Our plating customers clean and acid-dip small batches by hand, at present in loose tubs. We want to sell them an open two-tank wet bench that one operator works from the front.

1. Volume is 20 a year, to order. Works cost should stay under 7,500 US dollars, with special tooling under 2,000 in all.
2. The left bath is alkaline cleaner; the right is dilute sulphuric acid or running rinse. Both run at 15 to 50 °C, density up to 1.2, with at least 340 litres in each.
3. Loads measure up to 600 x 600 mm by 550 mm high and must be covered. A load displacing 40 litres must not push liquid over the rim.
4. Racks of sharp-edged parts are set down on the cleaner tank's floor all day. Supply two racks, for small parts and for sheet 0.8 to 3.2 mm thick. The plant lifts them with a hoist or hand hook.
5. The bay is 2,250 mm long, 1,600 deep and 1,600 high. Working surface 800 to 1,050 mm above a level floor. Empty mass under 400 kg.
6. The working surface must take a 45 kg basket.
7. Plant water arrives at 3 to 4 bar on a 1/2 in NPT male pipe. Either tank fills within 25 minutes, controlled from the front. Bath liquid must never return to the water main.
8. The alkaline waste line is on the left and the acid line, which can take a second branch, on the right. Both are 1-1/4 in schedule 80 PVC pipe. The two wastes must never meet. No more than 12 litres may stay in a drained tank.
9. The rinse must take the full water flow without spilling.
10. Once installed, the bench must hold 450 litres of leaked liquid. Service is from behind.
11. We have routers, saws, lathes, mills, lasers, press brakes, wire benders, thermoforming, and plastic and metal welding. Moulders, foundries, coaters and pipe stockists supply us.

The designer's answer:

**Where half a tonne of bath stands**

I start with the tanks. A 600 mm load needs room beside a fill pipe, and 550 mm of height needs liquid above it. A tank 762 mm square inside holds 378 litres at 651 mm deep. With walls 756 mm high only 18 litres would be in hand while the rinse runs, and a big load displaces 40. So the walls are 826 mm high, and the tank is brim-full at 480 litres. At density 1.2 it then holds 576 kg and presses on its floor with 9.7 kPa.

The obvious layout hangs both tanks from the deck by their rims. The strip between them would then carry a quarter of each bath, 2.8 kN together, over a 901 mm span. That is 318 N·m, and even with a 100 mm deep rib under the strip it means 7.5 MPa day and night. I allow 3.5 MPa at polypropylene (PP) welds. So the tanks stand on upright bearers, three under each, which pass the load through the cabinet floor to the ground. The deck touches neither tank.

The deck comes out at 997 mm. The tank floors lie at 152 mm, which leaves height for the bearers and a low drain.

**Two liquids, two tank materials**

Sulphuric acid rules out stainless on the right, so that tank is PP. I check a horizontal strip of wall two thirds of the way down, built in at both ends: 0.00648 MPa × 762² / 12 = 314 N·mm per mm. At 25.4 mm thick that is 2.9 MPa. At 19 mm it is 5.2 MPa, over my limit. A moulded tank would save the welds, but its mould would eat the tooling allowance, and 20 a year never repays it. Five routed plates it is.

A second PP tank would be simpler to buy for, but sharp racks would gouge its floor all day and the scratches would hold oil. The cleaner tank is therefore 3 mm 316L: a floor, two walls from each of two folded blanks, and a 25 mm angle round the rim. The bends have a 4 mm inside radius, and the floor projects 5 mm all round to give the outer fillet weld a land.

From 15 to 50 °C the PP tank grows about 4.5 mm in height (851 × 0.00015 × 35). Both rims stop 6 mm below the deck, and the deck openings are 750 mm square, so drips fall into the tanks without a seal. I weld the PP tank to its bearers at the drain end only; it grows forwards, away from its pipes. The steel tank cannot be welded to plastic. It stands on a PP plate between four corner cleats with 2 mm of play each side.

**A cabinet that is also the spill tray**

A painted steel cabinet would rust from the first scratch under acid. Welded PP sheet, 12.7 mm thick, is frame, skin and tray in one, and the router cuts it without tooling. At double the thickness the cabinet would gain about 156 kg and the bench would pass 400 kg.

The back stays open for service above a 280 mm kerb. The tray measures 1,956 x 1,410 mm inside, so 267 mm of depth is 737 litres, less about 205 taken by tanks, bearers, partition and pipes. A 200 mm kerb would hold only about 420.

In an undivided tray, leaks from both tanks would mix. A partition of the same sheet runs back between the tanks, steps to the left round the acid standpipe and ends at the kerb. Its top is 20 mm below the kerb's. The left side keeps about 215 litres to itself and the right about 275; a whole tank's leak runs over into the other side, so that the tray keeps its 450 litres.

Behind the deck a riser 521 mm deep, its top 1,518 mm above the ground, catches splashes and hides the supply pipes. Under the deck, a rib 100 mm deep stiffens the strip between the tanks and each end strip. With 500 N at the middle of the centre strip, the bare sheet would see 26 MPa; with its rib it sees 2.7.

**Water in, never back**

A spout above the rim would be the simplest guard for the water main, but it splashes acid and foams the cleaner. I take each fill pipe down into the bath, to 308 mm above the floor, and pay for the protection: a 4 mm siphon hole above the rim, a check valve in each branch and a vacuum breaker 305 mm above the header. A regulator holds the flow to 19 l/min. The pipe is 1/2 in schedule 80 PVC, sawn from stock and cemented into bought fittings. The valves have union nuts, and the saddles beside them leave 24 mm for the nuts to back off.

Close to the riser the valves would be 733 mm behind the deck's front edge, and the operator would lean over a bath to reach them. So they stand 273 mm behind it, on feed pipes that run forward along the left and centre strips. Each fill pipe goes down in its tank's front left corner.

**Two wastes and a running rinse**

Each tank drains through a threaded half coupling low in its rear wall. I buy these, as they come with the taper thread cut. The PP one clears the tank floor by 3 mm, so it cannot go much lower. The steel tank has its own line to the left end; the PP tank's header leaves at the right.

Without an overflow, the steel tank left filling from 378 litres would run over its rim after 5 minutes. So it has a second coupling high in its rear wall, piped down to a tee beyond the drain valve. The sill is 731 mm above the floor, or 425 litres, so a full bath with a 40 litre load in it, 418, loses nothing. If the port needs the same 64 mm of head as the rinse does at 19 l/min, the bath stops 31 mm below the rim.

For the rinse I could tee a high port into the waste beyond the dump valve. That skims only the top, while heavy drag-out sinks. Instead the bottom outlet and the high port share one header, which stands full and spills through a vented standpipe. Its outlet sill is 661 mm above the tank floor, so a still bath settles at 384 litres. The price is the second branch on the plant's acid line.

**Racks**

The two racks are welded stainless rod, with spring-wire forks for sheet. Their crooks stand 502 mm above the tank floor. Baths over about 290 litres cover them, so they are made for the plant's lifting hook. They serve the cleaner only: sulphuric acid would attack them as it would the steel tank, so parts change to the plant's own carriers for the dip.

**Building it**

The tray and its partition are welded first, while the gun has room. The tanks are made separately, with the couplings welded from both sides before the rear walls meet their floors, and water-tested. Then come tanks, deck with ribs, riser front and the water pipes' saddles, all before any PVC is in place. The fill lines follow, then the drains, mostly over the kerb, the rear post with the standpipe, the riser top and last the hook and racks. The post and riser top are welded with the pipes shielded from the hot gas.

**Against the brief**

- Cost: not costed. Routed sheet, sawn pipe, bought valves and the absence of moulds serve it. Parts, hours and any welding jigs must be priced against the 7,500 and 2,000 dollars before release.
- Volume of 340 litres: met, 378 in the cleaner and 344 in the acid.
- Baths at up to 50 °C and density 1.2: not shown. The PP wall's 2.9 MPa is under my 3.5, but that limit must be confirmed for welds under long load at 50 °C, or the wall stiffened. By the same strip sum the 3 mm steel wall sees 209 MPa, over 316L's proof stress of about 170; a plate sum that counts floor and rim must bring it under, or it needs ribs. Life in the liquids to be tested.
- Loads: met. There is 718 mm between fill pipe and deck lip, and 651 mm of liquid, or 592 in the acid at 344 litres. In the cleaner, the racks must be lifted out first.
- 40 litres displaced: met in still baths, with 102 and 96 litres in hand. Met by sum while the rinse runs: 101 mm of wall at 0.58 litres per mm is 59 litres. The running level is an estimate, to be tested. Missed in the cleaner if water still runs in while its high port overflows: 31 mm of wall is only 18 litres, so shut the water and let the port stop running before lowering a big load. This stays open until the walls are 38 mm higher or the port is wider.
- Sharp racks on the cleaner floor: the 316L floor answers it; wear to be tested. Sheet grip from 0.8 to 3.2 mm: to be tested. Lifting: not shown. About 240 N, 35 mm off the shank, brings the 8 mm crook to 170 MPa; the buyer must give a loaded rack's weight, and the rod be sized for it.
- Bay: met, 2,026 mm over the side hook, 1,448 deep, 1,518 high. Surface height: met, 997.
- Empty mass: met. I budget 1,110 kg with 756 kg of water in, so about 354.
- 45 kg basket: the right end strip is good for it, as it has the same rib as the centre strip and no pipe on it. The front strip, between ribs, is to be tested.
- Filling: 378 / 19 = 20 minutes, one tank at a time; to be tested. Control from the front: met, with the valves 273 mm behind the deck's front edge.
- Backflow: missed. A submerged fill also needs a reduced-pressure backflow preventer at the inlet; its pressure loss, its room and a drain for its relief port are to be worked out. The siphon holes, check valves and vacuum breaker are to be tested.
- Plant pipes: met, with a 1/2 in NPT female inlet and 1-1/4 in sockets. Rear service: met, as the back is open above the kerb. The drain valves are back there too; whether that suits an operator at the front is a question for the buyer.
- Separate wastes: met in the pipes, and in the tray for leaks up to about 215 litres on the left and 275 on the right. Missed for a whole tank's leak, which runs over the partition and meets whatever lies beyond it; any spill must be cleared at once, and the partition and kerb must rise until each side holds its own bath. Left after draining: met, 9 litres. The drain lines run level and hold a little more.
- Running rinse: I estimate the level at 101 mm below the rim at 19 l/min; to be tested.
- Leak of 450 litres: met, over 500, once the plant's pipes are sealed into the end holes. Until then a leak runs out of the end hole once its side of the tray holds about 155 litres on the left or 190 on the right, far less than one tank.

The steel tank's high port is to be tested, and past 425 litres it sends good cleaner to waste. Acid goes the same way past 384, so 378 litres and a 40 litre load lose 34; fill the acid to 344 at most. Filling must be attended. The side hook is painted mild steel and will be the first piece to rust; one screw holds it. It must be made in stainless before release.

**Open points**

- The model below has no backflow preventer yet.
- That holds up its release, as do the misses and the points not yet shown above.

design.py (build123d, millimetres) builds the pieces and their assembly, and ends with product, the parts list, where each made piece names the folder of its shop programs. Its other words: bodies: what moves as one, the first standing still; joins: how the copies of a body hold; joints: a tree, each at 0 in the pose drawn; loose: taken away before the rest moves; stops: copies that meet at the end of a range; order: each copy with the way it comes from, and how far; show: about six seconds of the product at work; carries: the load of its use; yearly: how many are made in a year; spec: the ratings, loads, sizes and flows of such a product; fills: oil, gas, sand, potting or vacuum in a vessel, not drawn. Part 1 of 2:

FILE: design.py
"""Two-tank plating wet bench: a welded polypropylene cabinet round a stainless and a polypropylene tank."""
from collections import namedtuple
from itertools import pairwise

from build123d import *


# Ways as the operator names them; the front panel's face is x = 0.
BACK, LEFT, UP = Vector(1, 0, 0), Vector(0, 1, 0), Vector(0, 0, 1)
FRONT, RIGHT, DOWN = -BACK, -LEFT, -UP
SIDES = (BACK, LEFT, FRONT, RIGHT)
ON_EDGE, ON_END = (Align.CENTER, Align.MIN), (Align.CENTER, Align.CENTER, Align.MIN)

# Cabinet
LENGTH, DEPTH, HEIGHT = 1981, 1435, 1518
SHEET, EASE, NOSE = 12.7, 5, 13  # sheet, radius of eased edges, overhang of the deck; weld beads are left out
DECK_Z, RISER_X = 997, 914
UNDER_DECK, UNDER_TOP, INSIDE = DECK_Z - SHEET, HEIGHT - SHEET, LENGTH - 2 * SHEET
KERB_H, POST_W = 280, 100  # the post runs up to the riser top
POST_X = DEPTH - SHEET - POST_W
PIPE_HOLE = 60  # bare until the plant's waste pipes are sealed into them; below, the tray holds 155 l on the left and 190 l on the right
DIVIDER_X, DIVIDER_Y, DIVIDER_H = 900, 300, KERB_H - 20 - SHEET  # parts the tanks' leaks, and steps left round the acid standpipe
OPENING_R = 8  # the deck openings keep a cutter's radius
DRIP, RIB_H = 6, 100  # the deck overhangs the tanks' walls, and a rib carries each strip beside them
RELIEF_D, RELIEF_AT = 6, (RISER_X + SHEET - 2, UNDER_DECK + 2)  # clears the end panel's inside corner
SMALL_HOLE, SPARE_HOLES = 6.5, [(963, 1108), (1373, 721)]
HOLE_COLUMNS, HOLE_ROWS = (25, 330, 590, 895), (1029, 1260, 1491)  # a ring of holes behind each tank
SERVICE_HOLE, SERVICE_Y, SPARE_Y, SERVICE_Z = 32, 435, -730, 1175

# Tanks
TANK, TANK_X, TANK_Y = 762, 457, 457  # inside size and middle: steel at +y, plastic at -y
TANK_WALL, STEEL, STEEL_BEND = 25.4, 3, 4  # thicknesses and bend radius
RIM_GAP = 6  # both tanks end clear of the deck: room to grow when warm, and a weir into the tray if overfilled
TANK_H = 826  # the walls above the floors: they leave 101 mm over a running rinse
BATH_Z = UNDER_DECK - RIM_GAP - TANK_H  # top of both floors
TANK_Z = BATH_Z - TANK_WALL
TANK_REAR = TANK_X + TANK / 2
BEARER_L, BEARER_PITCH, PLATE = 838, 343, 812  # bearers and plate run the tanks' full depth
WELD_LAND = 5  # the steel floor's lip for its outer fillet weld
RIM, RIM_L = 25, TANK + 2 * STEEL  # an angle stiffens the steel tank's rim
STEEL_FLOOR = RIM_L + 2 * WELD_LAND
NEST, NEST_R, CLEAT = STEEL_FLOOR + 4, 7, 60  # corner cleats keep the steel tank from sliding on its drain
PLATE_Z = BATH_Z - STEEL - SHEET

# Schedule 80 PVC: pipe to ASTM D1785, sockets to ASTM D2467, threads to ASME B1.20.1; their tapers are drawn straight
Size = namedtuple("Size", "od wall hub socket lay pitch thread")  # lay: a fitting's middle to its socket's floor
FILL = Size(21.3, 3.7, 30, 22, 14, 1.814, 14)  # 1/2 in
DRAIN = Size(42.2, 4.85, 55, 32, 27, 2.209, 18)  # 1-1/4 in
Valve = namedtuple("Valve", "size length nut over_nuts waist height handle")
FILL_VALVE = Valve(FILL, 106, 48, 76, 38, 56, 86)
DRAIN_VALVE = Valve(DRAIN, 166, 84, 112, 68, 84, 116)
CEMENT, GAP, STOP = 0.1, 2, 4  # play in a socket, gap between close fittings, a coupling's middle rib
ADAPTER_L, UNION_L, COUPLING_L = 38, 96, 2 * DRAIN.socket + STOP

# Tank bosses: weld-in half couplings, 1-1/4 NPT to ASME B1.20.1
Boss = namedtuple("Boss", "d length sunk")  # sunk: behind the wetted face, so that the inner bead lies clear of the floor's seam
TANK_BOSS, STEEL_BOSS = Boss(57, 33, 4), Boss(50, 24, 0)
BOSS_PLAY, BOSS_CHAMFER = 0.4, 0.5

# Fill lines, left then right
FILL_Y, FILL_Z = (920, -HOLE_COLUMNS[0]), HOLE_ROWS[0]
VALVE_X, DROP_X, DROP_END_Z, DROP_OFF_WALL = 260, 145, 460, 23  # the right drop pipe is as long as the left
DROP_Y = [side * TANK_Y + TANK / 2 - DROP_OFF_WALL for side in (1, -1)]
SIPHON_HOLE, SIPHON_Z = 4, 987  # lets air into each drop pipe above its tank's rim
SADDLE_WALL, PIPE_PLAY, SADDLE_PLAY = 10, 1.2, 1
SADDLE_OFF = 62  # from the valve's middle, so that its union nuts come right off

# Supply in the riser: a coupling through its front and a check valve for each tank, header, vacuum breaker, regulator and inlet
FILL_REACH, FEED_COUPLING_L, FEED_PROUD = FILL.lay + FILL.socket, 2 * FILL.socket + STOP, 15
FEED_X = RISER_X - FEED_PROUD + FEED_COUPLING_L / 2
CHECK_X = FEED_X + FEED_COUPLING_L / 2 + GAP + FILL_VALVE.length / 2
SUPPLY_X = CHECK_X + FILL_VALVE.length / 2 + GAP + FILL_REACH
SUPPLY_OFF = INSIDE / 2 - FILL_Y[0]  # from the left end
BREAKER_X, BREAKER_RISE = SUPPLY_X + 2 * FILL_REACH + GAP, 305
REGULATOR_D, REGULATOR_L = 40, 80  # holds the fill to 19 l/min; the overflow takes 25
REGULATOR_X = BREAKER_X + FILL_REACH + GAP + REGULATOR_L / 2
INLET_X, INLET_L = 1335, 44

# Drain lines
DRAIN_Z, HEADER_X = 184, 1288
OVERFLOW_Y, OVERFLOW_Z = -114, 857
TANK_ADAPTER_X = TANK_REAR + TANK_BOSS.sunk + TANK_BOSS.length + GAP
STEEL_ADAPTER_X = TANK_REAR + STEEL_BOSS.sunk + STEEL_BOSS.length + GAP
ADAPTER_FLOOR, REACH = ADAPTER_L - DRAIN.socket, DRAIN.lay + DRAIN.socket
DOWNPIPE_X = TANK_ADAPTER_X + ADAPTER_L + GAP + REACH
COUPLING_OFF = REACH + GAP + COUPLING_L / 2  # a tee's middle to that of the coupling beside it
STEEL_VALVE_X, END_VALVE_Y, UNION_Y = 1015, -865, 125
OUTLET_Y, WASTE_SADDLE_Y = 895, 600  # the steel tank drains to the left pipe hole by a line of its own
HIGH_PORT_Z, HIGH_TEE_X = 900, HEADER_X - 2 * REACH - GAP  # its overflow joins that line beyond the drain valve
# The plastic tank's header ends in a vented standpipe, which overflows to the plant's acid line while the end valve is shut
STANDPIPE_Y, SPILL_Z, VENT_L, STAY_Z = UNION_Y + UNION_L / 2 + GAP + REACH, 830, 170, 700

# Pipe hanger on the post
BRACKET, BRACKET_T, BRACKET_L, BRACKET_GAUGE, BOLT_PITCH = 40, 3, 130, 22, 100
BRACKET_AT = Vector(POST_X - BRACKET_T, SHEET / 2, DRAIN_Z)
HANGER_Y, HANGER_REACH = BRACKET_AT.Y + BRACKET_GAUGE, BRACKET_AT.X - HEADER_X
M6_CLEAR, M8_CLEAR, WASHER_T = 7, 9, 1.6

# Bent wires: a path is feed, bend angle, feed, ...
Form = namedtuple("Form", "d radius path")
HOOK = Form(5, 15, (78, 135, 22))  # a light hook: it bears 100 N hung on it, but bends at its flat if pulled off the wall
HOOK_AT, HOOK_FLAT, HOOK_EYE, HOOK_HOLE, HOOK_SCREW = (1008, 1247), 14, 6, 4.5, 4
HOOK_T, HOOK_W = 0.4 * HOOK.d, 1.96 * HOOK.d

# Work racks, measured from the foot of the crook
RACKS = [(593, 407, BATH_Z), (243, 393, BATH_Z)]
ROD, THIN_ROD, WIRE = 8, 6, 3
RUNNER_L, LONG_BAY, SHORT_BAY, TIE_X = 305, 372, 266, 135
ARM_X, ARM_L, CUP_Y, CUP_D, CUP_WALL, CUP_H = 57, 110, (45, 96), 12, 3, 25
CROOK, MAST = Form(ROD, 35, (455, 180, 50)), Form(THIN_ROD, 10, (73, 90, 200))
FORK, PRONG = Form(2.5, 5, (9.5, 115, 29, -45, 14)), Form(WIRE, 5, (10, 60, 14))  # the fork's path is one half
FORK_FREE = 1  # each leg is bent a degree further than it sits, so that they meet with 6 N
MAST_X, FORK_Z, PRONG_Y = -63, (60, 110, 160, 210), (195, 240, 285)


def at(origin, z=UP, x=None):
    return Plane(origin=origin, x_dir=x, z_dir=z).location


def bore(size):
    return size.od - 2 * size.wall


def eye_d(size):
    return size.od + PIPE_PLAY


def valve_lay(valve):
    return valve.length / 2 - valve.size.socket


# ---- Cabinet: each panel lies flat, any eased edges up
def panel(width, height, thickness=SHEET, holes=(), align=ON_EDGE, eased_ends=False):
    with BuildPart() as p:
        with BuildSketch():
            Rectangle(width, height, align=align)
        extrude(amount=thickness)
        if eased_ends:
            fillet(p.edges().group_by(Axis.Z)[-1].filter_by(Axis.Y), EASE)
        for d, places in holes:
            with Locations(*places):
                Hole(d / 2)
    return p.part


def end_panel(holes=()):
    step = RISER_X + SHEET
    with BuildPart() as p:
        with BuildSketch():
            Polygon((SHEET, 0), (DEPTH, 0), (DEPTH, UNDER_TOP), (step, UNDER_TOP), (step, UNDER_DECK), (SHEET, UNDER_DECK), align=None)
        extrude(amount=SHEET)
        for d, places in [(PIPE_HOLE, [(HEADER_X, DRAIN_Z)]), (RELIEF_D, [RELIEF_AT]), *holes]:
            with Locations(*places):
                Hole(d / 2)
    return p.part


def top_panel(depth, openings=()):
    """Lies from its front edge at x = 0; the front and both ends are eased."""
    with BuildPart() as p:
        with BuildSketch() as plan:
            Rectangle(depth, LENGTH, align=(Align.MIN, Align.CENTER))
            fillet(plan.vertices().group_by(Axis.X)[0], EASE + 1)
            for place in openings:
                with Locations(place):
                    RectangleRounded(TANK - 2 * DRIP, TANK - 2 * DRIP, OPENING_R, mode=Mode.SUBTRACT)
        extrude(amount=SHEET)
        fillet(p.edges().group_by(Axis.Z)[-1].sort_by(Axis.X)[:-1], EASE)
    return p.part


def make_floor():
    return panel(INSIDE, DEPTH - 2 * SHEET)


def make_front_panel():
    return panel(LENGTH, UNDER_DECK, eased_ends=True)


def make_left_end():
    return end_panel()


def make_right_end():
    return end_panel([(SMALL_HOLE, SPARE_HOLES), (HOOK_SCREW, [HOOK_AT])])


def make_deck():
    return top_panel(NOSE + RISER_X, [(NOSE + TANK_X, y) for y in (TANK_Y, -TANK_Y)])


def make_deck_rib():
    return panel(RISER_X, RIB_H, align=Align.MIN)


def make_riser_front():
    feeds = [(-y, FILL_Z - UNDER_DECK) for y in FILL_Y]
    rings = [(side * y, z - UNDER_DECK) for z in HOLE_ROWS for side in (-1, 1) for y in HOLE_COLUMNS
             if z != HOLE_ROWS[1] or y not in HOLE_COLUMNS[1:3]]
    service, spare = [(-y, SERVICE_Z - UNDER_DECK) for y in (SERVICE_Y, SPARE_Y)]
    holes = [(FILL.hub + PIPE_PLAY, feeds), (SERVICE_HOLE, [service]), (SMALL_HOLE, [spare, *[place for place in rings if place not in feeds]])]
    return panel(LENGTH, UNDER_TOP - UNDER_DECK, holes=holes, eased_ends=True)


def make_riser_top():
    return top_panel(DEPTH - RISER_X)


def make_kerb():
    return panel(INSIDE, KERB_H)


def make_front_divider():
    return panel(DIVIDER_X - SHEET, DIVIDER_H, align=Align.MIN)


def make_cross_divider():
    return panel(DIVIDER_Y + SHEET, DIVIDER_H, align=Align.MIN)


def make_rear_divider():
    return panel(DEPTH - 2 * SHEET - DIVIDER_X, DIVIDER_H, align=Align.MIN)


def make_post():
    bolts = [(BRACKET_GAUGE - BRACKET_T, DRAIN_Z - SHEET + side * BOLT_PITCH / 2) for side in (-1, 1)]
    return panel(POST_W, UNDER_TOP - SHEET, holes=[(M6_CLEAR, bolts)], align=Align.MIN)


def make_bearer():
    return panel(BEARER_L, TANK_Z - SHEET)


def make_plate_bearer():
    return panel(BEARER_L, PLATE_Z - SHEET)


def make_bearing_plate():
    return panel(PLATE, PLATE, align=Align.CENTER)


def make_cleat():
    """Its outer corner, at the origin, lies on the bearing plate's."""
    with BuildPart() as p:
        with BuildSketch():
            Rectangle(CLEAT, CLEAT, align=Align.MAX)
            with Locations((-PLATE / 2, -PLATE / 2)):
                RectangleRounded(NEST, NEST, NEST_R, mode=Mode.SUBTRACT)
        extrude(amount=SHEET)
    return p.part


def saddle(size, height):
    """The pipe runs along z, and the foot lies toward -y."""
    radius = eye_d(size) / 2 + SADDLE_WALL
    with BuildPart() as p:
        with BuildSketch():
            Circle(radius)
            Rectangle(2 * radius, height, align=(Align.CENTER, Align.MAX))
        extrude(amount=SHEET)
        Hole(eye_d(size) / 2)
    return p.part


def make_saddle():
    return saddle(FILL, FILL_Z - DECK_Z)


def make_supply_saddle():
    return saddle(FILL, SUPPLY_OFF)


def make_waste_saddle():
    return saddle(DRAIN, DRAIN_Z - SHEET)


def make_standpipe_stay():
    """Round the standpipe, with its foot across the post."""
    half, x, y = eye_d(DRAIN) / 2 + SADDLE_WALL, POST_X - HEADER_X, SHEET / 2 - STANDPIPE_Y
    with BuildPart() as p:
        with BuildSketch():
            Polygon((x, y), (x + POST_W, y), (half, half), (-half, half), (-half, -half), align=None)
        extrude(amount=SHEET)
        Hole(eye_d(DRAIN) / 2)
    return p.part


# ---- Tanks
def boss(b):
    """Threaded right through, its inner end on z = 0."""
    with BuildPart() as p:
        Cylinder(b.d / 2, b.length, align=ON_END)
        Hole(DRAIN.od / 2)
        chamfer(p.edges().group_by(Axis.Z)[-1], BOSS_CHAMFER)
    return p.part


def steel_wall(drain):
    """Two walls from one blank, round the tank's middle."""
    half = TANK / 2
    with BuildPart() as p:
        with BuildSketch() as plan:
            Polygon((half, -half - STEEL), (half + STEEL, -half - STEEL), (half + STEEL, half + STEEL),
                    (-half, half + STEEL), (-half, half), (half, half), align=None)
            for corner, radius in ((half, STEEL_BEND), (half + STEEL, STEEL_BEND + STEEL)):
                fillet(plan.vertices().sort_by_distance((corner, corner, 0))[0], radius)
        extrude(amount=TANK_H)
        if drain:
            with Locations(*[at((half + STEEL, 0, z - BATH_Z), BACK) for z in (DRAIN_Z, HIGH_PORT_Z)]):
                Hole((STEEL_BOSS.d + BOSS_PLAY) / 2, STEEL)
    return p.part


def make_tank_floor():
    return panel(TANK, TANK, TANK_WALL, align=Align.CENTER)


def make_tank_side():
    return panel(TANK, TANK_H + TANK_WALL, TANK_WALL)


def make_tank_front():
    return panel(TANK + 2 * TANK_WALL, TANK_H + TANK_WALL, TANK_WALL)


def make_tank_rear():
    ports = [(0, DRAIN_Z - TANK_Z), (OVERFLOW_Y + TANK_Y, OVERFLOW_Z - TANK_Z)]
    return panel(TANK + 2 * TANK_WALL, TANK_H + TANK_WALL, TANK_WALL, [(TANK_BOSS.d + BOSS_PLAY, ports)])


def make_tank_boss():
    return boss(TANK_BOSS)


def make_steel_floor():
    with BuildPart() as p:
        with BuildSketch():
            RectangleRounded(STEEL_FLOOR, STEEL_FLOOR, WELD_LAND)
        extrude(amount=STEEL)
    return p.part


def make_steel_front():
    return steel_wall(drain=False)


def make_steel_rear():
    return steel_wall(drain=True)


def make_steel_boss():
    return boss(STEEL_BOSS)


def angle_bar(leg, wall, length):
    """Along x, its heel on the axis."""
    with BuildPart() as p:
        with BuildSketch(Plane.YZ):
            Rectangle(leg, wall, align=Align.MIN)
            Rectangle(wall, leg, align=Align.MIN)
        extrude(amount=length / 2, both=True)
    return p.part


def make_rim_angle():
    """One side of a mitred frame round the steel tank, whose wall is y = 0."""
    with BuildPart() as p:
        add(angle_bar(RIM, STEEL, RIM_L + 2 * RIM))
        for side in (-1, 1):
            split(bisect_by=Plane((side * RIM_L / 2, 0, 0), z_dir=(-side, 1, 0)))
    return p.part


# ---- Pipes, along z from 0
def stock(d, length, wall=None):
    with BuildPart() as p:
        Cylinder(d / 2, length, align=ON_END)
        if wall:
            Hole(d / 2 - wall)
    return p.part


def pipe(size, length):
    return stock(size.od, length, size.wall)


def make_feed_pipe():
    return pipe(FILL, FEED_X - STOP / 2 - VALVE_X - valve_lay(FILL_VALVE))


def make_valve_nipple():
    return pipe(FILL, VALVE_X - DROP_X - FILL.lay - valve_lay(FILL_VALVE))


def make_fill_nipple():
    return pipe(FILL, 2 * FILL.socket + GAP)


def make_spout_pipe():
    return pipe(FILL, FILL_Y[0] - DROP_Y[0] - 2 * FILL.lay)


def make_drop_pipe():
    with BuildPart() as p:
        add(pipe(FILL, FILL_Z - FILL.lay - DROP_END_Z))
        with Locations(at((0, -FILL.od / 2, SIPHON_Z - DROP_END_Z), RIGHT)):
            Hole(SIPHON_HOLE / 2, FILL.od / 2)
    return p.part


def make_supply_pipe():
    return pipe(FILL, FILL_Y[0] - FILL_Y[1] - 2 * FILL.lay)


def make_breaker_pipe():
    return pipe(FILL, BREAKER_RISE - FILL.lay + FILL.socket)


def make_inlet_pipe():
    return pipe(FILL, INLET_X - REGULATOR_X - REGULATOR_L / 2 + 2 * FILL.socket)


def make_drain_nipple():
    return pipe(DRAIN, 2 * DRAIN.socket + GAP)


def make_drain_pipe():
    return pipe(DRAIN, HEADER_X - COUPLING_OFF - STOP / 2 - TANK_ADAPTER_X - ADAPTER_FLOOR)


def make_valve_inlet_pipe():
    return pipe(DRAIN, STEEL_VALVE_X - valve_lay(DRAIN_VALVE) - STEEL_ADAPTER_X - ADAPTER_FLOOR)


def make_valve_outlet_pipe():
    return pipe(DRAIN, HIGH_TEE_X - DRAIN.lay - STEEL_VALVE_X - valve_lay(DRAIN_VALVE))


def make_cleaner_overflow_pipe():
    return pipe(DRAIN, HIGH_TEE_X - DRAIN.lay - STEEL_ADAPTER_X - ADAPTER_FLOOR)


def make_cleaner_downpipe():
    return pipe(DRAIN, HIGH_PORT_Z - DRAIN_Z - 2 * DRAIN.lay)


def make_downpipe():
    return pipe(DRAIN, OVERFLOW_Z - DRAIN_Z - 2 * DRAIN.lay)


def make_overflow_pipe():
    return pipe(DRAIN, HEADER_X - DOWNPIPE_X - 2 * DRAIN.lay)


def make_right_header_pipe():
    return pipe(DRAIN, -TANK_Y - END_VALVE_Y - DRAIN.lay - valve_lay(DRAIN_VALVE))


def make_middle_header_pipe():
    return pipe(DRAIN, OVERFLOW_Y - DRAIN.lay + TANK_Y - COUPLING_OFF - STOP / 2)


def make_hanger_pipe():
    return pipe(DRAIN, UNION_Y - UNION_L / 2 + DRAIN.socket - OVERFLOW_Y - DRAIN.lay)


def make_standpipe():
    return pipe(DRAIN, SPILL_Z - DRAIN_Z - 2 * DRAIN.lay)


def make_vent_pipe():
    return pipe(DRAIN, VENT_L)


def make_waste_pipe():
    return pipe(DRAIN, OUTLET_Y - STOP / 2 - TANK_Y - DRAIN.lay)


def make_hanger_bracket():
    with BuildPart() as p:
        add(angle_bar(BRACKET, BRACKET_T, BRACKET_L))
        with Locations(*[(side * BOLT_PITCH / 2, BRACKET_GAUGE) for side in (-1, 1)]):
            Hole(M6_CLEAR / 2)
        with Locations(at((0, 0, BRACKET_GAUGE), LEFT)):
            Hole(M8_CLEAR / 2)
    return p.part


# ---- Hook and work racks
def wire_path(form):
    """Starts along x and bends toward y."""
    with BuildLine() as path:
        run = Line((0, 0), (form.path[0], 0))
        for angle, feed in zip(form.path[1::2], form.path[2::2]):
            arc = JernArc(run @ 1, run % 1, form.radius, angle)
            run = Line(arc @ 1, arc @ 1 + (arc % 1) * feed)
    return path.wire()


def bent(form):
    path = wire_path(form)
    with BuildPart() as p:
        with BuildSketch(Plane.YZ):
            Circle(form.d / 2)
        sweep(path=path)
    return p.part


def make_hook():
    round_from = HOOK_FLAT + 1.2 * HOOK.d
    with BuildPart() as p:
        with BuildSketch(Plane.YZ.offset(HOOK_FLAT)) as flat:
            with Locations(((HOOK_T - HOOK.d) / 2, 0)):
                Rectangle(HOOK_T, HOOK_W)
        with BuildSketch(Plane.YZ.offset(round_from)):
            Circle(HOOK.d / 2)
        loft()
        extrude(flat.sketch, amount=-HOOK_FLAT)
        add(bent(HOOK).split(Plane.YZ.offset(round_from)))
        with Locations(at((HOOK_EYE, 0, 0), LEFT)):
            Hole(HOOK_HOLE / 2, HOOK.d)
    return p.part


def make_rack_runner():
    return stock(ROD, RUNNER_L)


def make_rack_spine():
    return stock(ROD, LONG_BAY + SHORT_BAY + ROD)


def make_rack_long_tie():
    return stock(ROD, LONG_BAY + ROD)


def make_rack_short_tie():
    return stock(ROD, SHORT_BAY + ROD)


def make_rack_arm():
    return stock(THIN_ROD, ARM_L)


def make_rack_cup():
    return stock(CUP_D, CUP_H, CUP_WALL)


def make_rack_crook():
    return bent(CROOK)


def make_rack_mast():
    return bent(MAST)


def make_rack_fork():
    with BuildPart() as p:
        add(bent(FORK))
        mirror(about=Plane.YZ)
    return p.part


def make_rack_prong():
    return bent(PRONG)


# ---- Bought: PVC fittings and valves, pipe hanger, fasteners
def socket_end(size, floor):
    """A hub along z, with the floor of its socket at z = floor."""
    with BuildPart() as p:
        Cylinder(size.hub / 2, floor + size.socket, align=ON_END)
        with Locations((0, 0, floor + size.socket)):
            CounterBoreHole(bore(size) / 2, (size.od + CEMENT) / 2, size.socket)
    return p.part


def straight(size, floor):
    """Two sockets back to back, along x."""
    end = socket_end(size, floor)
    with BuildPart() as p:
        with Locations(Rot(0, 90, 0), Rot(0, -90, 180)):
            add(end)
    return p.part


def elbow(size):
    """Sockets along x and z."""
    reach = size.lay + size.socket
    with BuildPart() as p:
        with BuildLine(Plane.XZ):
            FilletPolyline((0, reach), (0, 0), (reach, 0), radius=size.hub / 2 + 0.5)
        with BuildSketch(Plane.XY.offset(reach)):
            Circle(size.hub / 2)
            Circle(bore(size) / 2, mode=Mode.SUBTRACT)
        sweep()
        with Locations(at(UP * size.lay), at(BACK * size.lay, BACK)):
            Cylinder((size.od + CEMENT) / 2, size.socket, align=ON_END, mode=Mode.SUBTRACT)
    return p.part


def tee(size):
    """The run along x, the branch along z."""
    reach = size.lay + size.socket
    with BuildPart() as p:
        for d, mode in ((size.hub, Mode.ADD), (bore(size), Mode.SUBTRACT)):
            Cylinder(d / 2, 2 * reach, rotation=(0, 90, 0), mode=mode)
            Cylinder(d / 2, reach, align=ON_END, mode=mode)
        with Locations(*[at(way * size.lay, way) for way in (UP, BACK, FRONT)]):
            Cylinder((size.od + CEMENT) / 2, size.socket, align=ON_END, mode=Mode.SUBTRACT)
    return p.part


def union_nut(d, width, hole):
    """Along x, with grip flutes."""
    with BuildPart() as p:
        with BuildSketch(Plane.YZ):
            Circle(d / 2)
        extrude(amount=width / 2, both=True)
        chamfer(p.edges().filter_by(GeomType.CIRCLE), d / 20)
        with BuildSketch(Plane.YZ):
            Circle(hole / 2)
            with PolarLocations(0.58 * d, 8, 22.5):
                Circle(d / 10)
        extrude(amount=width, both=True, mode=Mode.SUBTRACT)
    return p.part


def union_body(v):
    """A true union valve's ends, waist and nuts along x; seats, springs and O-rings are inside the unit."""
    nut_w = 0.3 * v.over_nuts
    ends, nut = straight(v.size, valve_lay(v)), union_nut(v.nut, nut_w, v.size.hub - 2)
    with BuildPart() as p:
        add(ends)
        with BuildSketch(Plane.YZ):
            Circle(v.waist / 2)
            Circle(v.size.hub / 2 - 1, mode=Mode.SUBTRACT)
        extrude(amount=(v.over_nuts - nut_w) / 2, both=True)
        with GridLocations(v.over_nuts - nut_w, 0, 2, 1):
            add(nut)
    return p.part


def valve_body(v):
    d, neck = bore(v.size), 0.62 * v.height
    with BuildPart() as p:
        add(union_body(v))
        with Locations((0, 0, 0.55 * d)):
            Cylinder(v.waist / 4, neck - 0.55 * d, align=ON_END)
        Sphere(0.8 * d + 0.1, mode=Mode.SUBTRACT)
        Cylinder(v.waist / 8 + 0.05, v.height, align=ON_END, mode=Mode.SUBTRACT)
    return p.part


def valve_handle(v):
    """Ball, stem and tee handle with its web and two lugs; the port lies along the handle."""
    d, neck, bar = bore(v.size), 0.62 * v.height, 0.18 * v.height
    with BuildPart() as p:
        with BuildSketch(Plane.XY.offset(v.height - bar)) as plan:
            tip, middle, end = v.handle / 12, v.waist / 4 + 2, v.handle / 2
            Polygon((-end, -tip), (0, -middle), (end, -tip), (end, tip), (0, middle), (-end, tip), align=None)
            fillet(plan.vertices(), 4)
        extrude(amount=bar)
        fillet(p.edges().group_by(Axis.Z)[-1], 2)
        with BuildSketch(Plane.XZ), Locations((0, v.height - bar)):
            Trapezoid(0.9 * v.handle, 0.7 * bar, 15, rotation=180, align=ON_EDGE)
            with GridLocations(v.handle / 2, 0, 2, 1):
                Rectangle(bar / 3, bar, align=(Align.CENTER, Align.MAX))
        extrude(amount=0.8 * tip, both=True)
        with Locations((0, 0, neck + 0.2)):
            Cylinder(v.waist / 4, v.height - bar - neck, align=ON_END)
        Cylinder(v.waist / 8, v.height - bar, align=ON_END)
        Sphere(0.8 * d)
        Cylinder(d / 2, v.length, rotation=(0, 90, 0), mode=Mode.SUBTRACT)
    return p.part


def make_fill_elbow():
    return elbow(FILL)


def make_fill_tee():
    return tee(FILL)


def make_fill_valve():
    return valve_body(FILL_VALVE)


def make_fill_handle():
    return valve_handle(FILL_VALVE)


def make_feed_coupling():
    return straight(FILL, STOP / 2)


def make_check_valve():
    return union_body(FILL_VALVE)


def make_drain_elbow():
    return elbow(DRAIN)


def make_drain_tee():
    return tee(DRAIN)


def make_drain_valve():
    return valve_body(DRAIN_VALVE)


def make_drain_handle():
    return valve_handle(DRAIN_VALVE)


def make_coupling():
    return straight(DRAIN, STOP / 2)


def make_union():
    with BuildPart() as p:
        add(straight(DRAIN, UNION_L / 2 - DRAIN.socket))
        add(union_nut(DRAIN_VALVE.nut, UNION_L / 3, DRAIN.hub - 2))
    return p.part


def make_male_adapter():
    """1-1/4 NPT below z = 0, a socket above."""
    with BuildPart() as p:
        with BuildSketch():
            RegularPolygon(DRAIN.hub / 2 + 1, 8, major_radius=False)
        extrude(amount=ADAPTER_FLOOR)
        with Locations((0, 0, -DRAIN.thread)):
            Cylinder(DRAIN.od / 2, DRAIN.thread, align=ON_END)
        Hole(bore(DRAIN) / 2)
        add(socket_end(DRAIN, ADAPTER_FLOOR))
    return p.part


def make_inlet_adapter():
    """A socket at z = 0, 1/2 NPT inside the far end."""
    with BuildPart() as p:
        Cylinder(FILL.hub / 2, INLET_L, align=ON_END)
        with BuildSketch(Plane.XY.offset(INLET_L)):
            RegularPolygon(FILL.hub / 2 + 1, 6, major_radius=False)
        extrude(amount=-FILL.thread)
        with Locations((0, 0, INLET_L)):
            CounterBoreHole(bore(FILL) / 2, FILL.od / 2, FILL.thread)
        Hole((FILL.od + CEMENT) / 2, FILL.socket)
    return p.part


def make_flow_regulator():
    with BuildPart() as p:
        add(straight(FILL, REGULATOR_L / 2 - FILL.socket))
        add(union_nut(REGULATOR_D, REGULATOR_L - 2 * FILL.socket, FILL.hub - 2))
    return p.part


def make_vacuum_breaker():
    with BuildPart() as p:
        Cylinder(FILL.hub / 2, 30, align=ON_END)
        with Locations((0, 0, 30)):
            Cylinder(24, 55, align=ON_END)
        fillet(p.edges().sort_by(Axis.Z)[-1], 6)
        Hole((FILL.od + CEMENT) / 2, FILL.socket)
        Hole(bore(FILL) / 2, 45)
    return p.part


def make_pipe_hanger():
    """A split ring round z: its tapped boss along x, its ears and their screw opposite."""
    ear = -DRAIN.od / 2 - 14
    with BuildPart() as p:
        Cylinder(DRAIN.od / 2 + 4, 20)
        with BuildSketch(Plane.YZ):
            Circle(9)
        extrude(amount=HANGER_REACH)
        with Locations((ear, 0, 0)):
            Box(24, 10, 16)
            Cylinder(5.5, 20, rotation=(90, 0, 0))
        Hole(DRAIN.od / 2)
        with Locations(at((HANGER_REACH, 0, 0), BACK)):
            Hole(4, HANGER_REACH)
    return p.part


def pan_screw(d, length, head_d, head_h):
    with BuildPart() as p:
        Cylinder(head_d / 2, head_h, align=ON_END)
        fillet(p.edges().sort_by(Axis.Z)[-1], head_h / 2)
        with Locations((0, 0, -length)):
            Cylinder(d / 2, length, align=ON_END)
        with Locations((0, 0, head_h)), PolarLocations(0, 2, angular_range=180):
            Box(d, d / 5, head_h, mode=Mode.SUBTRACT)
    return p.part


def make_hook_screw():
    return pan_screw(HOOK_SCREW, 12, 8, 3.1)


def make_post_screw():
    return pan_screw(6, 25, 12, 4.6)


def make_washer():
    return stock(12, WASHER_T, 2.8)


def make_lock_nut():
    with BuildPart() as p:
        with BuildSketch():
            RegularPolygon(5, 6, major_radius=False)
        extrude(amount=5.2)
        Cylinder(4.5, 7, align=ON_END)
        Hole(3)
    return p.part


def make_hanger_bolt():
    with BuildPart() as p:
        with BuildSketch():
            RegularPolygon(6.5, 6, major_radius=False)
        extrude(amount=5.3)
        with Locations((0, 0, -12)):
            Cylinder(4, 12, align=ON_END)
    return p.part


def copies(piece, places):
    return [place * piece for place in places]


def on_racks(piece, places):
    return [Pos(rack) * place * piece for rack in RACKS for place in places]


def on_header(y):
    return HEADER_X, y, DRAIN_Z

if __name__ == "__main__":
    plastic, steel = Vector(TANK_X, -TANK_Y, TANK_Z), Vector(TANK_X, TANK_Y, BATH_Z)
    rim = Vector(TANK_X, TANK_Y, BATH_Z + TANK_H)
    bearers = [at((TANK_X, k * BEARER_PITCH + SHEET / 2, SHEET), RIGHT, BACK) for k in (-1, 0, 1)]
    ports = [(-TANK_Y, DRAIN_Z), (OVERFLOW_Y, OVERFLOW_Z)]
    drains = (-TANK_Y, TANK_Y)
    breaker = Vector(BREAKER_X, FILL_Y[0], FILL_Z)
    bolts = [BRACKET_AT + (BRACKET_GAUGE, 0, side * BOLT_PITCH / 2) for side in (-1, 1)]
    eye = Vector(HOOK_AT[0], -LENGTH / 2, HOOK_AT[1])
    fork_y = MAST.path[0] + MAST.radius + (THIN_ROD + FORK.d - ROD) / 2
    assembly = Compound(children=[
        at((SHEET, 0, 0), UP, RIGHT) * make_floor(),  # Floor-1
        at((SHEET, 0, 0), FRONT, RIGHT) * make_front_panel(),  # Front panel-1
        at((0, LENGTH / 2, 0), RIGHT, BACK) * make_left_end(),  # Left end-1
        at((0, -INSIDE / 2, 0), RIGHT, BACK) * make_right_end(),  # Right end-1
        Pos(-NOSE, 0, UNDER_DECK) * make_deck(),  # Deck-1
        *copies(make_deck_rib(), [at((SHEET, 2 * k * TANK_Y + SHEET / 2, UNDER_DECK - RIB_H), RIGHT, BACK) for k in (-1, 0, 1)]),  # Deck rib
        at((RISER_X + SHEET, 0, UNDER_DECK), FRONT, RIGHT) * make_riser_front(),  # Riser front-1
        Pos(RISER_X, 0, UNDER_TOP) * make_riser_top(),  # Riser top-1
        at((DEPTH - SHEET, 0, 0), BACK, LEFT) * make_kerb(),  # Kerb-1
        at((SHEET, SHEET / 2, SHEET), RIGHT, BACK) * make_front_divider(),  # Front divider-1
        at((DIVIDER_X, -SHEET / 2, SHEET), BACK, LEFT) * make_cross_divider(),  # Cross divider-1
        at((DIVIDER_X + SHEET, DIVIDER_Y + SHEET / 2, SHEET), RIGHT, BACK) * make_rear_divider(),  # Rear divider-1
        at((POST_X, SHEET / 2, SHEET), RIGHT, BACK) * make_post(),  # Post-1
        *copies(make_bearer(), [Pos(0, -TANK_Y) * place for place in bearers]),  # Bearer
        *copies(make_plate_bearer(), [Pos(0, TANK_Y) * place for place in bearers]),  # Plate bearer
        Pos(TANK_X, TANK_Y, PLATE_Z) * make_bearing_plate(),  # Bearing plate-1
        *copies(make_cleat(), [at(steel + DOWN * STEEL, UP, way) * Pos(PLATE / 2, PLATE / 2) for way in SIDES]),  # Cleat

        Pos(plastic) * make_tank_floor(),  # Tank floor-1
        *copies(make_tank_side(), [at(plastic + way * TANK / 2, way, UP.cross(way)) for way in (LEFT, RIGHT)]),  # Tank side
        at(plastic + FRONT * TANK / 2, FRONT, RIGHT) * make_tank_front(),  # Tank front-1
        at(plastic + BACK * TANK / 2, BACK, LEFT) * make_tank_rear(),  # Tank rear-1
        *copies(make_tank_boss(), [at((TANK_REAR + TANK_BOSS.sunk, y, z), BACK) for y, z in ports]),  # Tank boss
        Pos(steel + DOWN * STEEL) * make_steel_floor(),  # Steel floor-1
        at(steel, UP, FRONT) * make_steel_front(),  # Steel front-1
        Pos(steel) * make_steel_rear(),  # Steel rear-1
        *copies(make_steel_boss(), [at((TANK_REAR + STEEL_BOSS.sunk, TANK_Y, z), BACK) for z in (DRAIN_Z, HIGH_PORT_Z)]),  # Steel boss
        *copies(make_rim_angle(), [at(rim + way * RIM_L / 2, DOWN, UP.cross(way)) for way in SIDES]),  # Rim angle

        *copies(make_fill_valve(), [Pos(VALVE_X, y, FILL_Z) for y in FILL_Y]),  # Fill valve
        *copies(make_fill_handle(), [at((VALVE_X, y, FILL_Z), UP, RIGHT) for y in FILL_Y]),  # Fill handle
        *copies(make_saddle(), [at(way * SADDLE_OFF + (VALVE_X, y, FILL_Z), way, UP.cross(way)) for way in (BACK, FRONT) for y in FILL_Y]),  # Saddle
        *copies(make_feed_pipe(), [at((FEED_X - STOP / 2, y, FILL_Z), FRONT) for y in FILL_Y]),  # Feed pipe
        *copies(make_valve_nipple(), [at((DROP_X + FILL.lay, y, FILL_Z), BACK) for y in FILL_Y]),  # Valve nipple
        *copies(make_fill_elbow(), [at((DROP_X, y, FILL_Z), RIGHT, BACK) for y in FILL_Y]),  # Fill elbow
        *copies(make_fill_elbow(), [at((DROP_X, y, FILL_Z), DOWN, LEFT) for y in DROP_Y]),  # Fill elbow
        at((DROP_X, DROP_Y[0] + FILL.lay, FILL_Z), LEFT) * make_spout_pipe(),  # Spout pipe-1
        at((DROP_X, DROP_Y[1] + FILL.lay, FILL_Z), LEFT) * make_fill_nipple(),  # Fill nipple-1
        *copies(make_drop_pipe(), [Pos(DROP_X, y, DROP_END_Z) for y in DROP_Y]),  # Drop pipe
        *copies(make_feed_coupling(), [Pos(FEED_X, y, FILL_Z) for y in FILL_Y]),  # Feed coupling
        *copies(make_check_valve(), [Pos(CHECK_X, y, FILL_Z) for y in FILL_Y]),  # Check valve
        *copies(make_fill_nipple(), [at(way * valve_lay(FILL_VALVE) + (CHECK_X, y, FILL_Z), way) for way in (FRONT, BACK) for y in FILL_Y]),  # Fill nipple
        at((SUPPLY_X, FILL_Y[1], FILL_Z), LEFT, FRONT) * make_fill_elbow(),  # Fill elbow-5
        at((SUPPLY_X, FILL_Y[1] + FILL.lay, FILL_Z), LEFT) * make_supply_pipe(),  # Supply pipe-1
        at((SUPPLY_X, FILL_Y[0], FILL_Z), RIGHT, BACK) * make_fill_tee(),  # Fill tee-1
        Pos(breaker) * make_fill_tee(),  # Fill tee-2
        *copies(make_fill_nipple(), [at(breaker + way * FILL.lay, way) for way in (FRONT, BACK)]),  # Fill nipple
        Pos(breaker + UP * FILL.lay) * make_breaker_pipe(),  # Breaker pipe-1
        Pos(breaker + UP * BREAKER_RISE) * make_vacuum_breaker(),  # Vacuum breaker-1
        Pos(REGULATOR_X, FILL_Y[0], FILL_Z) * make_flow_regulator(),  # Flow regulator-1
        at((INLET_X + FILL.socket, FILL_Y[0], FILL_Z), FRONT) * make_inlet_pipe(),  # Inlet pipe-1
        at((INLET_X, FILL_Y[0], FILL_Z), BACK) * make_inlet_adapter(),  # Inlet adapter-1
        at((INLET_X - SADDLE_PLAY, FILL_Y[0], FILL_Z), FRONT, DOWN) * make_supply_saddle(),  # Supply saddle-1
        at(breaker + UP * (BREAKER_RISE - SADDLE_PLAY), DOWN, BACK) * make_supply_saddle(),  # Supply saddle-2

        *copies(make_male_adapter(), [at((TANK_ADAPTER_X, y, z), BACK) for y, z in ports]),  # Male adapter
        *copies(make_male_adapter(), [at((STEEL_ADAPTER_X, TANK_Y, z), BACK) for z in (DRAIN_Z, HIGH_PORT_Z)]),  # Male adapter
        at((TANK_ADAPTER_X + ADAPTER_FLOOR, -TANK_Y, DRAIN_Z), BACK) * make_drain_pipe(),  # Drain pipe-1
        at((STEEL_ADAPTER_X + ADAPTER_FLOOR, TANK_Y, DRAIN_Z), BACK) * make_valve_inlet_pipe(),  # Valve inlet pipe-1
        at((STEEL_VALVE_X + valve_lay(DRAIN_VALVE), TANK_Y, DRAIN_Z), BACK) * make_valve_outlet_pipe(),  # Valve outlet pipe-1
        *copies(make_drain_valve(), [Pos(STEEL_VALVE_X, TANK_Y, DRAIN_Z), at(on_header(END_VALVE_Y), UP, LEFT)]),  # Drain valve
        *copies(make_drain_handle(), [Pos(STEEL_VALVE_X, TANK_Y, DRAIN_Z), at(on_header(END_VALVE_Y), UP, LEFT)]),  # Drain handle
        Pos(HEADER_X - COUPLING_OFF, -TANK_Y, DRAIN_Z) * make_coupling(),  # Coupling-1
        *copies(make_coupling(), [at(on_header(y), UP, LEFT) for y in (COUPLING_OFF - TANK_Y, OUTLET_Y)]),  # Coupling
        *copies(make_drain_nipple(), [at((HEADER_X - DRAIN.lay, y, DRAIN_Z), FRONT) for y in drains]),  # Drain nipple
        at(on_header(DRAIN.lay - TANK_Y), LEFT) * make_drain_nipple(),  # Drain nipple-3
        at((TANK_ADAPTER_X + ADAPTER_FLOOR, OVERFLOW_Y, OVERFLOW_Z), BACK) * make_drain_nipple(),  # Drain nipple-4
        at((DOWNPIPE_X, OVERFLOW_Y, OVERFLOW_Z), DOWN, FRONT) * make_drain_elbow(),  # Drain elbow-1
        at((DOWNPIPE_X, OVERFLOW_Y, DRAIN_Z), UP, BACK) * make_drain_elbow(),  # Drain elbow-2
        Pos(DOWNPIPE_X, OVERFLOW_Y, DRAIN_Z + DRAIN.lay) * make_downpipe(),  # Downpipe-1
        at((DOWNPIPE_X + DRAIN.lay, OVERFLOW_Y, DRAIN_Z), BACK) * make_overflow_pipe(),  # Overflow pipe-1
        *copies(make_drain_tee(), [at(on_header(y), FRONT, LEFT) for y in (-TANK_Y, OVERFLOW_Y)]),  # Drain tee
        at(on_header(-TANK_Y - DRAIN.lay), RIGHT) * make_right_header_pipe(),  # Right header pipe-1
        at(on_header(OVERFLOW_Y - DRAIN.lay), RIGHT) * make_middle_header_pipe(),  # Middle header pipe-1
        at(on_header(OVERFLOW_Y + DRAIN.lay), LEFT) * make_hanger_pipe(),  # Hanger pipe-1
        at(on_header(UNION_Y), UP, LEFT) * make_union(),  # Union-1
        at(on_header(STANDPIPE_Y - DRAIN.lay), RIGHT) * make_drain_nipple(),  # Drain nipple-5
        at(on_header(STANDPIPE_Y), UP, RIGHT) * make_drain_elbow(),  # Drain elbow-3
        Pos(HEADER_X, STANDPIPE_Y, DRAIN_Z + DRAIN.lay) * make_standpipe(),  # Standpipe-1
        Pos(HEADER_X, STANDPIPE_Y, STAY_Z) * make_standpipe_stay(),  # Standpipe stay-1
        at((HEADER_X, STANDPIPE_Y, SPILL_Z), BACK, UP) * make_drain_tee(),  # Drain tee-3
        Pos(HEADER_X, STANDPIPE_Y, SPILL_Z + DRAIN.lay) * make_vent_pipe(),  # Vent pipe-1
        at(on_header(TANK_Y), LEFT, FRONT) * make_drain_elbow(),  # Drain elbow-4
        at(on_header(WASTE_SADDLE_Y), RIGHT, BACK) * make_waste_saddle(),  # Waste saddle-1
        at(on_header(TANK_Y + DRAIN.lay), LEFT) * make_waste_pipe(),  # Waste pipe-1
        Pos(HIGH_TEE_X, TANK_Y, DRAIN_Z) * make_drain_tee(),  # Drain tee-4
        Pos(HIGH_TEE_X, TANK_Y, DRAIN_Z + DRAIN.lay) * make_cleaner_downpipe(),  # Cleaner downpipe-1
        at((HIGH_TEE_X, TANK_Y, HIGH_PORT_Z), DOWN, FRONT) * make_drain_elbow(),  # Drain elbow-5
        at((STEEL_ADAPTER_X + ADAPTER_FLOOR, TANK_Y, HIGH_PORT_Z), BACK) * make_cleaner_overflow_pipe(),  # Cleaner overflow pipe-1
        at(on_header(HANGER_Y), RIGHT, BACK) * make_pipe_hanger(),  # Pipe hanger-1
        at(BRACKET_AT, LEFT, UP) * make_hanger_bracket(),  # Hanger bracket-1
        at((POST_X, HANGER_Y, DRAIN_Z), BACK) * make_hanger_bolt(),  # Hanger bolt-1
        *copies(make_washer(), [at(bolt + RIGHT * SHEET, RIGHT) for bolt in bolts]),  # Washer
        *copies(make_post_screw(), [at(bolt + RIGHT * (SHEET + WASHER_T), RIGHT) for bolt in bolts]),  # Post screw
        *copies(make_lock_nut(), [at(bolt + LEFT * BRACKET_T, LEFT) for bolt in bolts]),  # Lock nut

        at(eye + UP * HOOK_EYE + RIGHT * HOOK.d / 2, FRONT, DOWN) * make_hook(),  # Hook-1
        at(eye + RIGHT * HOOK_T, RIGHT) * make_hook_screw(),  # Hook screw-1
        *on_racks(make_rack_runner(), [at((-RUNNER_L / 2, y, ROD / 2), BACK) for y in (LONG_BAY, 0, -SHORT_BAY)]),  # Rack runner
        *on_racks(make_rack_spine(), [at((0, -SHORT_BAY - ROD / 2, 1.5 * ROD), LEFT)]),  # Rack spine
        *on_racks(make_rack_long_tie(), [at((-TIE_X, -ROD / 2, 1.5 * ROD), LEFT)]),  # Rack long tie
        *on_racks(make_rack_short_tie(), [at((TIE_X, ROD / 2, 1.5 * ROD), RIGHT)]),  # Rack short tie
        *on_racks(make_rack_crook(), [at((ROD, 0, ROD), FRONT, UP)]),  # Rack crook
        *on_racks(make_rack_arm(), [at((ARM_X, -ROD / 2, ROD + THIN_ROD / 2), LEFT)]),  # Rack arm
        *on_racks(make_rack_cup(), [Pos(ARM_X, y, ROD + THIN_ROD) for y in CUP_Y]),  # Rack cup
        *on_racks(make_rack_mast(), [at((MAST_X, -ROD / 2, ROD + THIN_ROD / 2), BACK, LEFT)]),  # Rack mast
        *on_racks(make_rack_fork(), [Pos(MAST_X, fork_y, z) for z in FORK_Z]),  # Rack fork
        *on_racks(make_rack_prong(), [at((-TIE_X, y, 2 * ROD + WIRE / 2), FRONT, RIGHT) for y in PRONG_Y]),  # Rack prong
    ])


# ---- The product
def made(material, finish, *names):
    return {name: {"folder": name.lower().replace(" ", "_"), "material": material, "finish": finish} for name in names}


def fitting(name, grams, **more):
    return {"bought": name, "material": "PVC", "finish": GREY, "grams": grams, **more}


def fastener(name):
    return {"bought": name, "material": "stainless steel 316", "finish": "stainless steel"}


def thread(male, d, pitch, z0, z1, place=(0, 0)):
    return [{"male": male, "d": d, "pitch": pitch, "from": [*place, z0], "to": [*place, z1]}]


def each(name, count, lot=1):
    """The names of the lot-th run of so many copies."""
    return [f"{name}-{(lot - 1) * count + k + 1}" for k in range(count)]


def joined(how, first, *others):
    return [[first, other, how] for other in others]


def cemented(*line):
    return [[a, b, "glue"] for a, b in pairwise(line)]


def put(way, travel, *names):
    return [{"put": name if isinstance(name, list) else [name], "from": way, "travel": travel} for name in names]


def rack_welds(n):
    runners = each("Rack runner", 3, n)
    return [*joined("weld", f"Rack spine-{n}", *runners, f"Rack crook-{n}"),
            *joined("weld", f"Rack long tie-{n}", *runners[:2], *each("Rack prong", 3, n)),
            *joined("weld", f"Rack short tie-{n}", *runners[1:]),
            *joined("weld", runners[1], f"Rack crook-{n}", f"Rack arm-{n}", f"Rack mast-{n}"),
            *joined("weld", f"Rack arm-{n}", *each("Rack cup", 2, n)),
            *joined("weld", f"Rack mast-{n}", *each("Rack fork", 4, n))]


def rack(n):
    return [copy for name, count in RACK_PIECES.items() for copy in each(name, count, n)]


def valve_joint(name, place, axis, kind, n):
    """A quarter turn between the valve's own stops; its seats hold the setting."""
    return {"name": name, "type": "hinge", "on": "bench", "moves": name, "at": place, "axis": axis, "range": [0, 90],
            "holds_by": [f"{kind} valve-{n}", f"{kind} handle-{n}"]}


WHITE, NATURAL, GREY, RED = "#e9e9e4 plastic", "#b4b49c plastic", "#41454d plastic", "#dc3a1e plastic"
STAINLESS, SPRING_WIRE = "stainless steel 316L", "stainless spring steel 301"
FILL_UNIT = "true union ball valve 1/2 in, PVC, socket ends, PTFE seats, EPDM seals, 10 bar"
DRAIN_UNIT = "true union ball valve 1-1/4 in, PVC, socket ends, PTFE seats, EPDM seals, 10 bar"
RACK_PIECES = {"Rack runner": 3, "Rack spine": 1, "Rack long tie": 1, "Rack short tie": 1, "Rack arm": 1, "Rack cup": 2,
               "Rack prong": 3, "Rack mast": 1, "Rack fork": 4, "Rack crook": 1}
ENDS, TANK_WALLS = ["Left end-1", "Right end-1"], ["Tank side-1", "Tank side-2", "Tank front-1", "Tank rear-1"]
SPOUTS = [["Fill elbow-1", "Spout pipe-1", "Fill elbow-3"], ["Fill elbow-2", "Fill nipple-1", "Fill elbow-4"]]
FEEDS = [[f"Feed pipe-{n}", f"Feed coupling-{n}", f"Fill nipple-{n + 1}", f"Check valve-{n}", f"Fill nipple-{n + 3}"] for n in (1, 2)]
SUPPLY = ["Fill elbow-5", "Supply pipe-1", "Fill tee-1"]
MAINS = ["Fill nipple-6", "Fill tee-2", "Fill nipple-7", "Flow regulator-1"]
TANK_DRAIN = ["Male adapter-1", "Drain pipe-1", "Coupling-1", "Drain nipple-1"]
HEADER = ["Right header pipe-1", "Drain tee-1", "Drain nipple-3", "Coupling-2", "Middle header pipe-1", "Drain tee-2", "Hanger pipe-1"]
HEADER_END, STANDPIPE = ["Union-1", "Drain nipple-5", "Drain elbow-3"], ["Standpipe-1", "Drain tee-3", "Vent pipe-1"]
STEEL_DRAIN, WASTE = ["Valve outlet pipe-1", "Drain tee-4", "Drain nipple-2", "Drain elbow-4"], ["Waste pipe-1", "Coupling-3"]
SPILL_OUTLET = Vector(HEADER_X + REACH, STANDPIPE_Y, SPILL_Z)
INLET = Vector(INLET_X + INLET_L, FILL_Y[0], FILL_Z)
LEFT_OUTLET, RIGHT_OUTLET = Vector(on_header(OUTLET_Y + COUPLING_L / 2)), Vector(on_header(END_VALVE_Y - DRAIN_VALVE.length / 2))

product = {
    "name": "Two-tank polypropylene plating wet bench",
    "yearly": 20,
    "pieces": {
        **made("PP", WHITE, "Floor", "Front panel", "Left end", "Right end", "Deck", "Riser front", "Riser top", "Kerb", "Post",
               "Front divider", "Cross divider", "Rear divider",
               "Deck rib", "Bearer", "Plate bearer", "Bearing plate", "Cleat", "Saddle", "Supply saddle", "Waste saddle", "Standpipe stay"),
        **made("PP", NATURAL, "Tank floor", "Tank side", "Tank front", "Tank rear"),
        **made(STAINLESS, "stainless steel", "Steel floor", "Steel front", "Steel rear", "Rim angle", *RACK_PIECES),
        **made(SPRING_WIRE, "stainless steel", "Rack fork"),
        **made("PVC", GREY, "Feed pipe", "Valve nipple", "Fill nipple", "Spout pipe", "Drop pipe", "Supply pipe", "Breaker pipe", "Inlet pipe",
               "Drain nipple", "Drain pipe", "Valve inlet pipe", "Valve outlet pipe", "Downpipe", "Overflow pipe", "Right header pipe",
               "Middle header pipe", "Hanger pipe", "Standpipe", "Vent pipe", "Waste pipe", "Cleaner overflow pipe", "Cleaner downpipe"),
        **made(STAINLESS, "black paint", "Hanger bracket"),  # it reaches down into the spill tray
        **made("mild steel S235", "black paint", "Hook"),
        "Fill valve": fitting(FILL_UNIT, 140),
        "Fill handle": fitting(FILL_UNIT, 30, finish=RED),  # an ABS handle on a PVC stem and ball
        "Drain valve": fitting(DRAIN_UNIT, 620),
        "Drain handle": fitting(DRAIN_UNIT, 130, finish=RED),  # an ABS handle on a PVC stem and ball
        "Fill elbow": fitting("socket elbow 1/2 in, schedule 80 PVC", 35),
        "Fill tee": fitting("socket tee 1/2 in, schedule 80 PVC", 50),
        "Feed coupling": fitting("socket coupling 1/2 in, schedule 80 PVC", 25),
        "Check valve": fitting("true union spring check valve 1/2 in, PVC, socket ends, EPDM seals, coated spring, 10 bar", 140),
        "Inlet adapter": fitting("female adapter 1/2 in, socket x NPT, schedule 80 PVC", 25,
                                 threads=thread(False, FILL.od, FILL.pitch, INLET_L, INLET_L - FILL.thread)),
        "Flow regulator": fitting("constant flow regulator 1/2 in, PVC, socket ends, 19 l/min of water from 1 to 8 bar", 90),
        "Vacuum breaker": fitting("vacuum breaker 1/2 in, PVC, socket, normally closed, EPDM diaphragm", 150),
        "Drain elbow": fitting("socket elbow 1-1/4 in, schedule 80 PVC", 150),
        "Drain tee": fitting("socket tee 1-1/4 in, schedule 80 PVC", 210),
        "Coupling": fitting("socket coupling 1-1/4 in, schedule 80 PVC", 95),
        "Union": fitting("socket union 1-1/4 in, schedule 80 PVC, EPDM seal", 280),
        "Tank boss": fitting("weld-in half coupling 1-1/4 in NPT, schedule 80 polypropylene", 38, material="PP", finish=NATURAL,
                             threads=thread(False, DRAIN.od, DRAIN.pitch, TANK_BOSS.length, 0)),
        "Steel boss": fitting("half coupling 1-1/4 in NPT, class 150, 316L", 130, material=STAINLESS, finish="stainless steel",
                              threads=thread(False, DRAIN.od, DRAIN.pitch, STEEL_BOSS.length, 0)),
        "Male adapter": fitting("male adapter 1-1/4 in, NPT x socket, schedule 80 PVC, with PTFE tape", 80,
                                threads=thread(True, DRAIN.od, DRAIN.pitch, 0, -DRAIN.thread)),
        "Pipe hanger": {"bought": "split ring pipe clamp 1-1/4 in, M8 boss", "material": "stainless steel 316", "finish": "blackened steel",
                        "grams": 130, "threads": [{"male": False, "d": 8, "pitch": 1.25, "from": [HANGER_REACH, 0, 0], "to": [DRAIN.od / 2, 0, 0]}]},
        "Hanger bolt": fastener("ISO4017 M8x12"),
        "Post screw": fastener("ISO7045 M6x25"),
        "Washer": fastener("ISO7089 M6"),
        "Lock nut": fastener("ISO7040 M6"),
        "Hook screw": fastener("ISO7045 M4x12"),
    },
    "bodies": {"bench": ["Floor-1"], "left fill": ["Fill handle-1"], "right fill": ["Fill handle-2"],
               "left drain": ["Drain handle-1"], "right drain": ["Drain handle-2"], "rear rack": rack(1), "front rack": rack(2)},
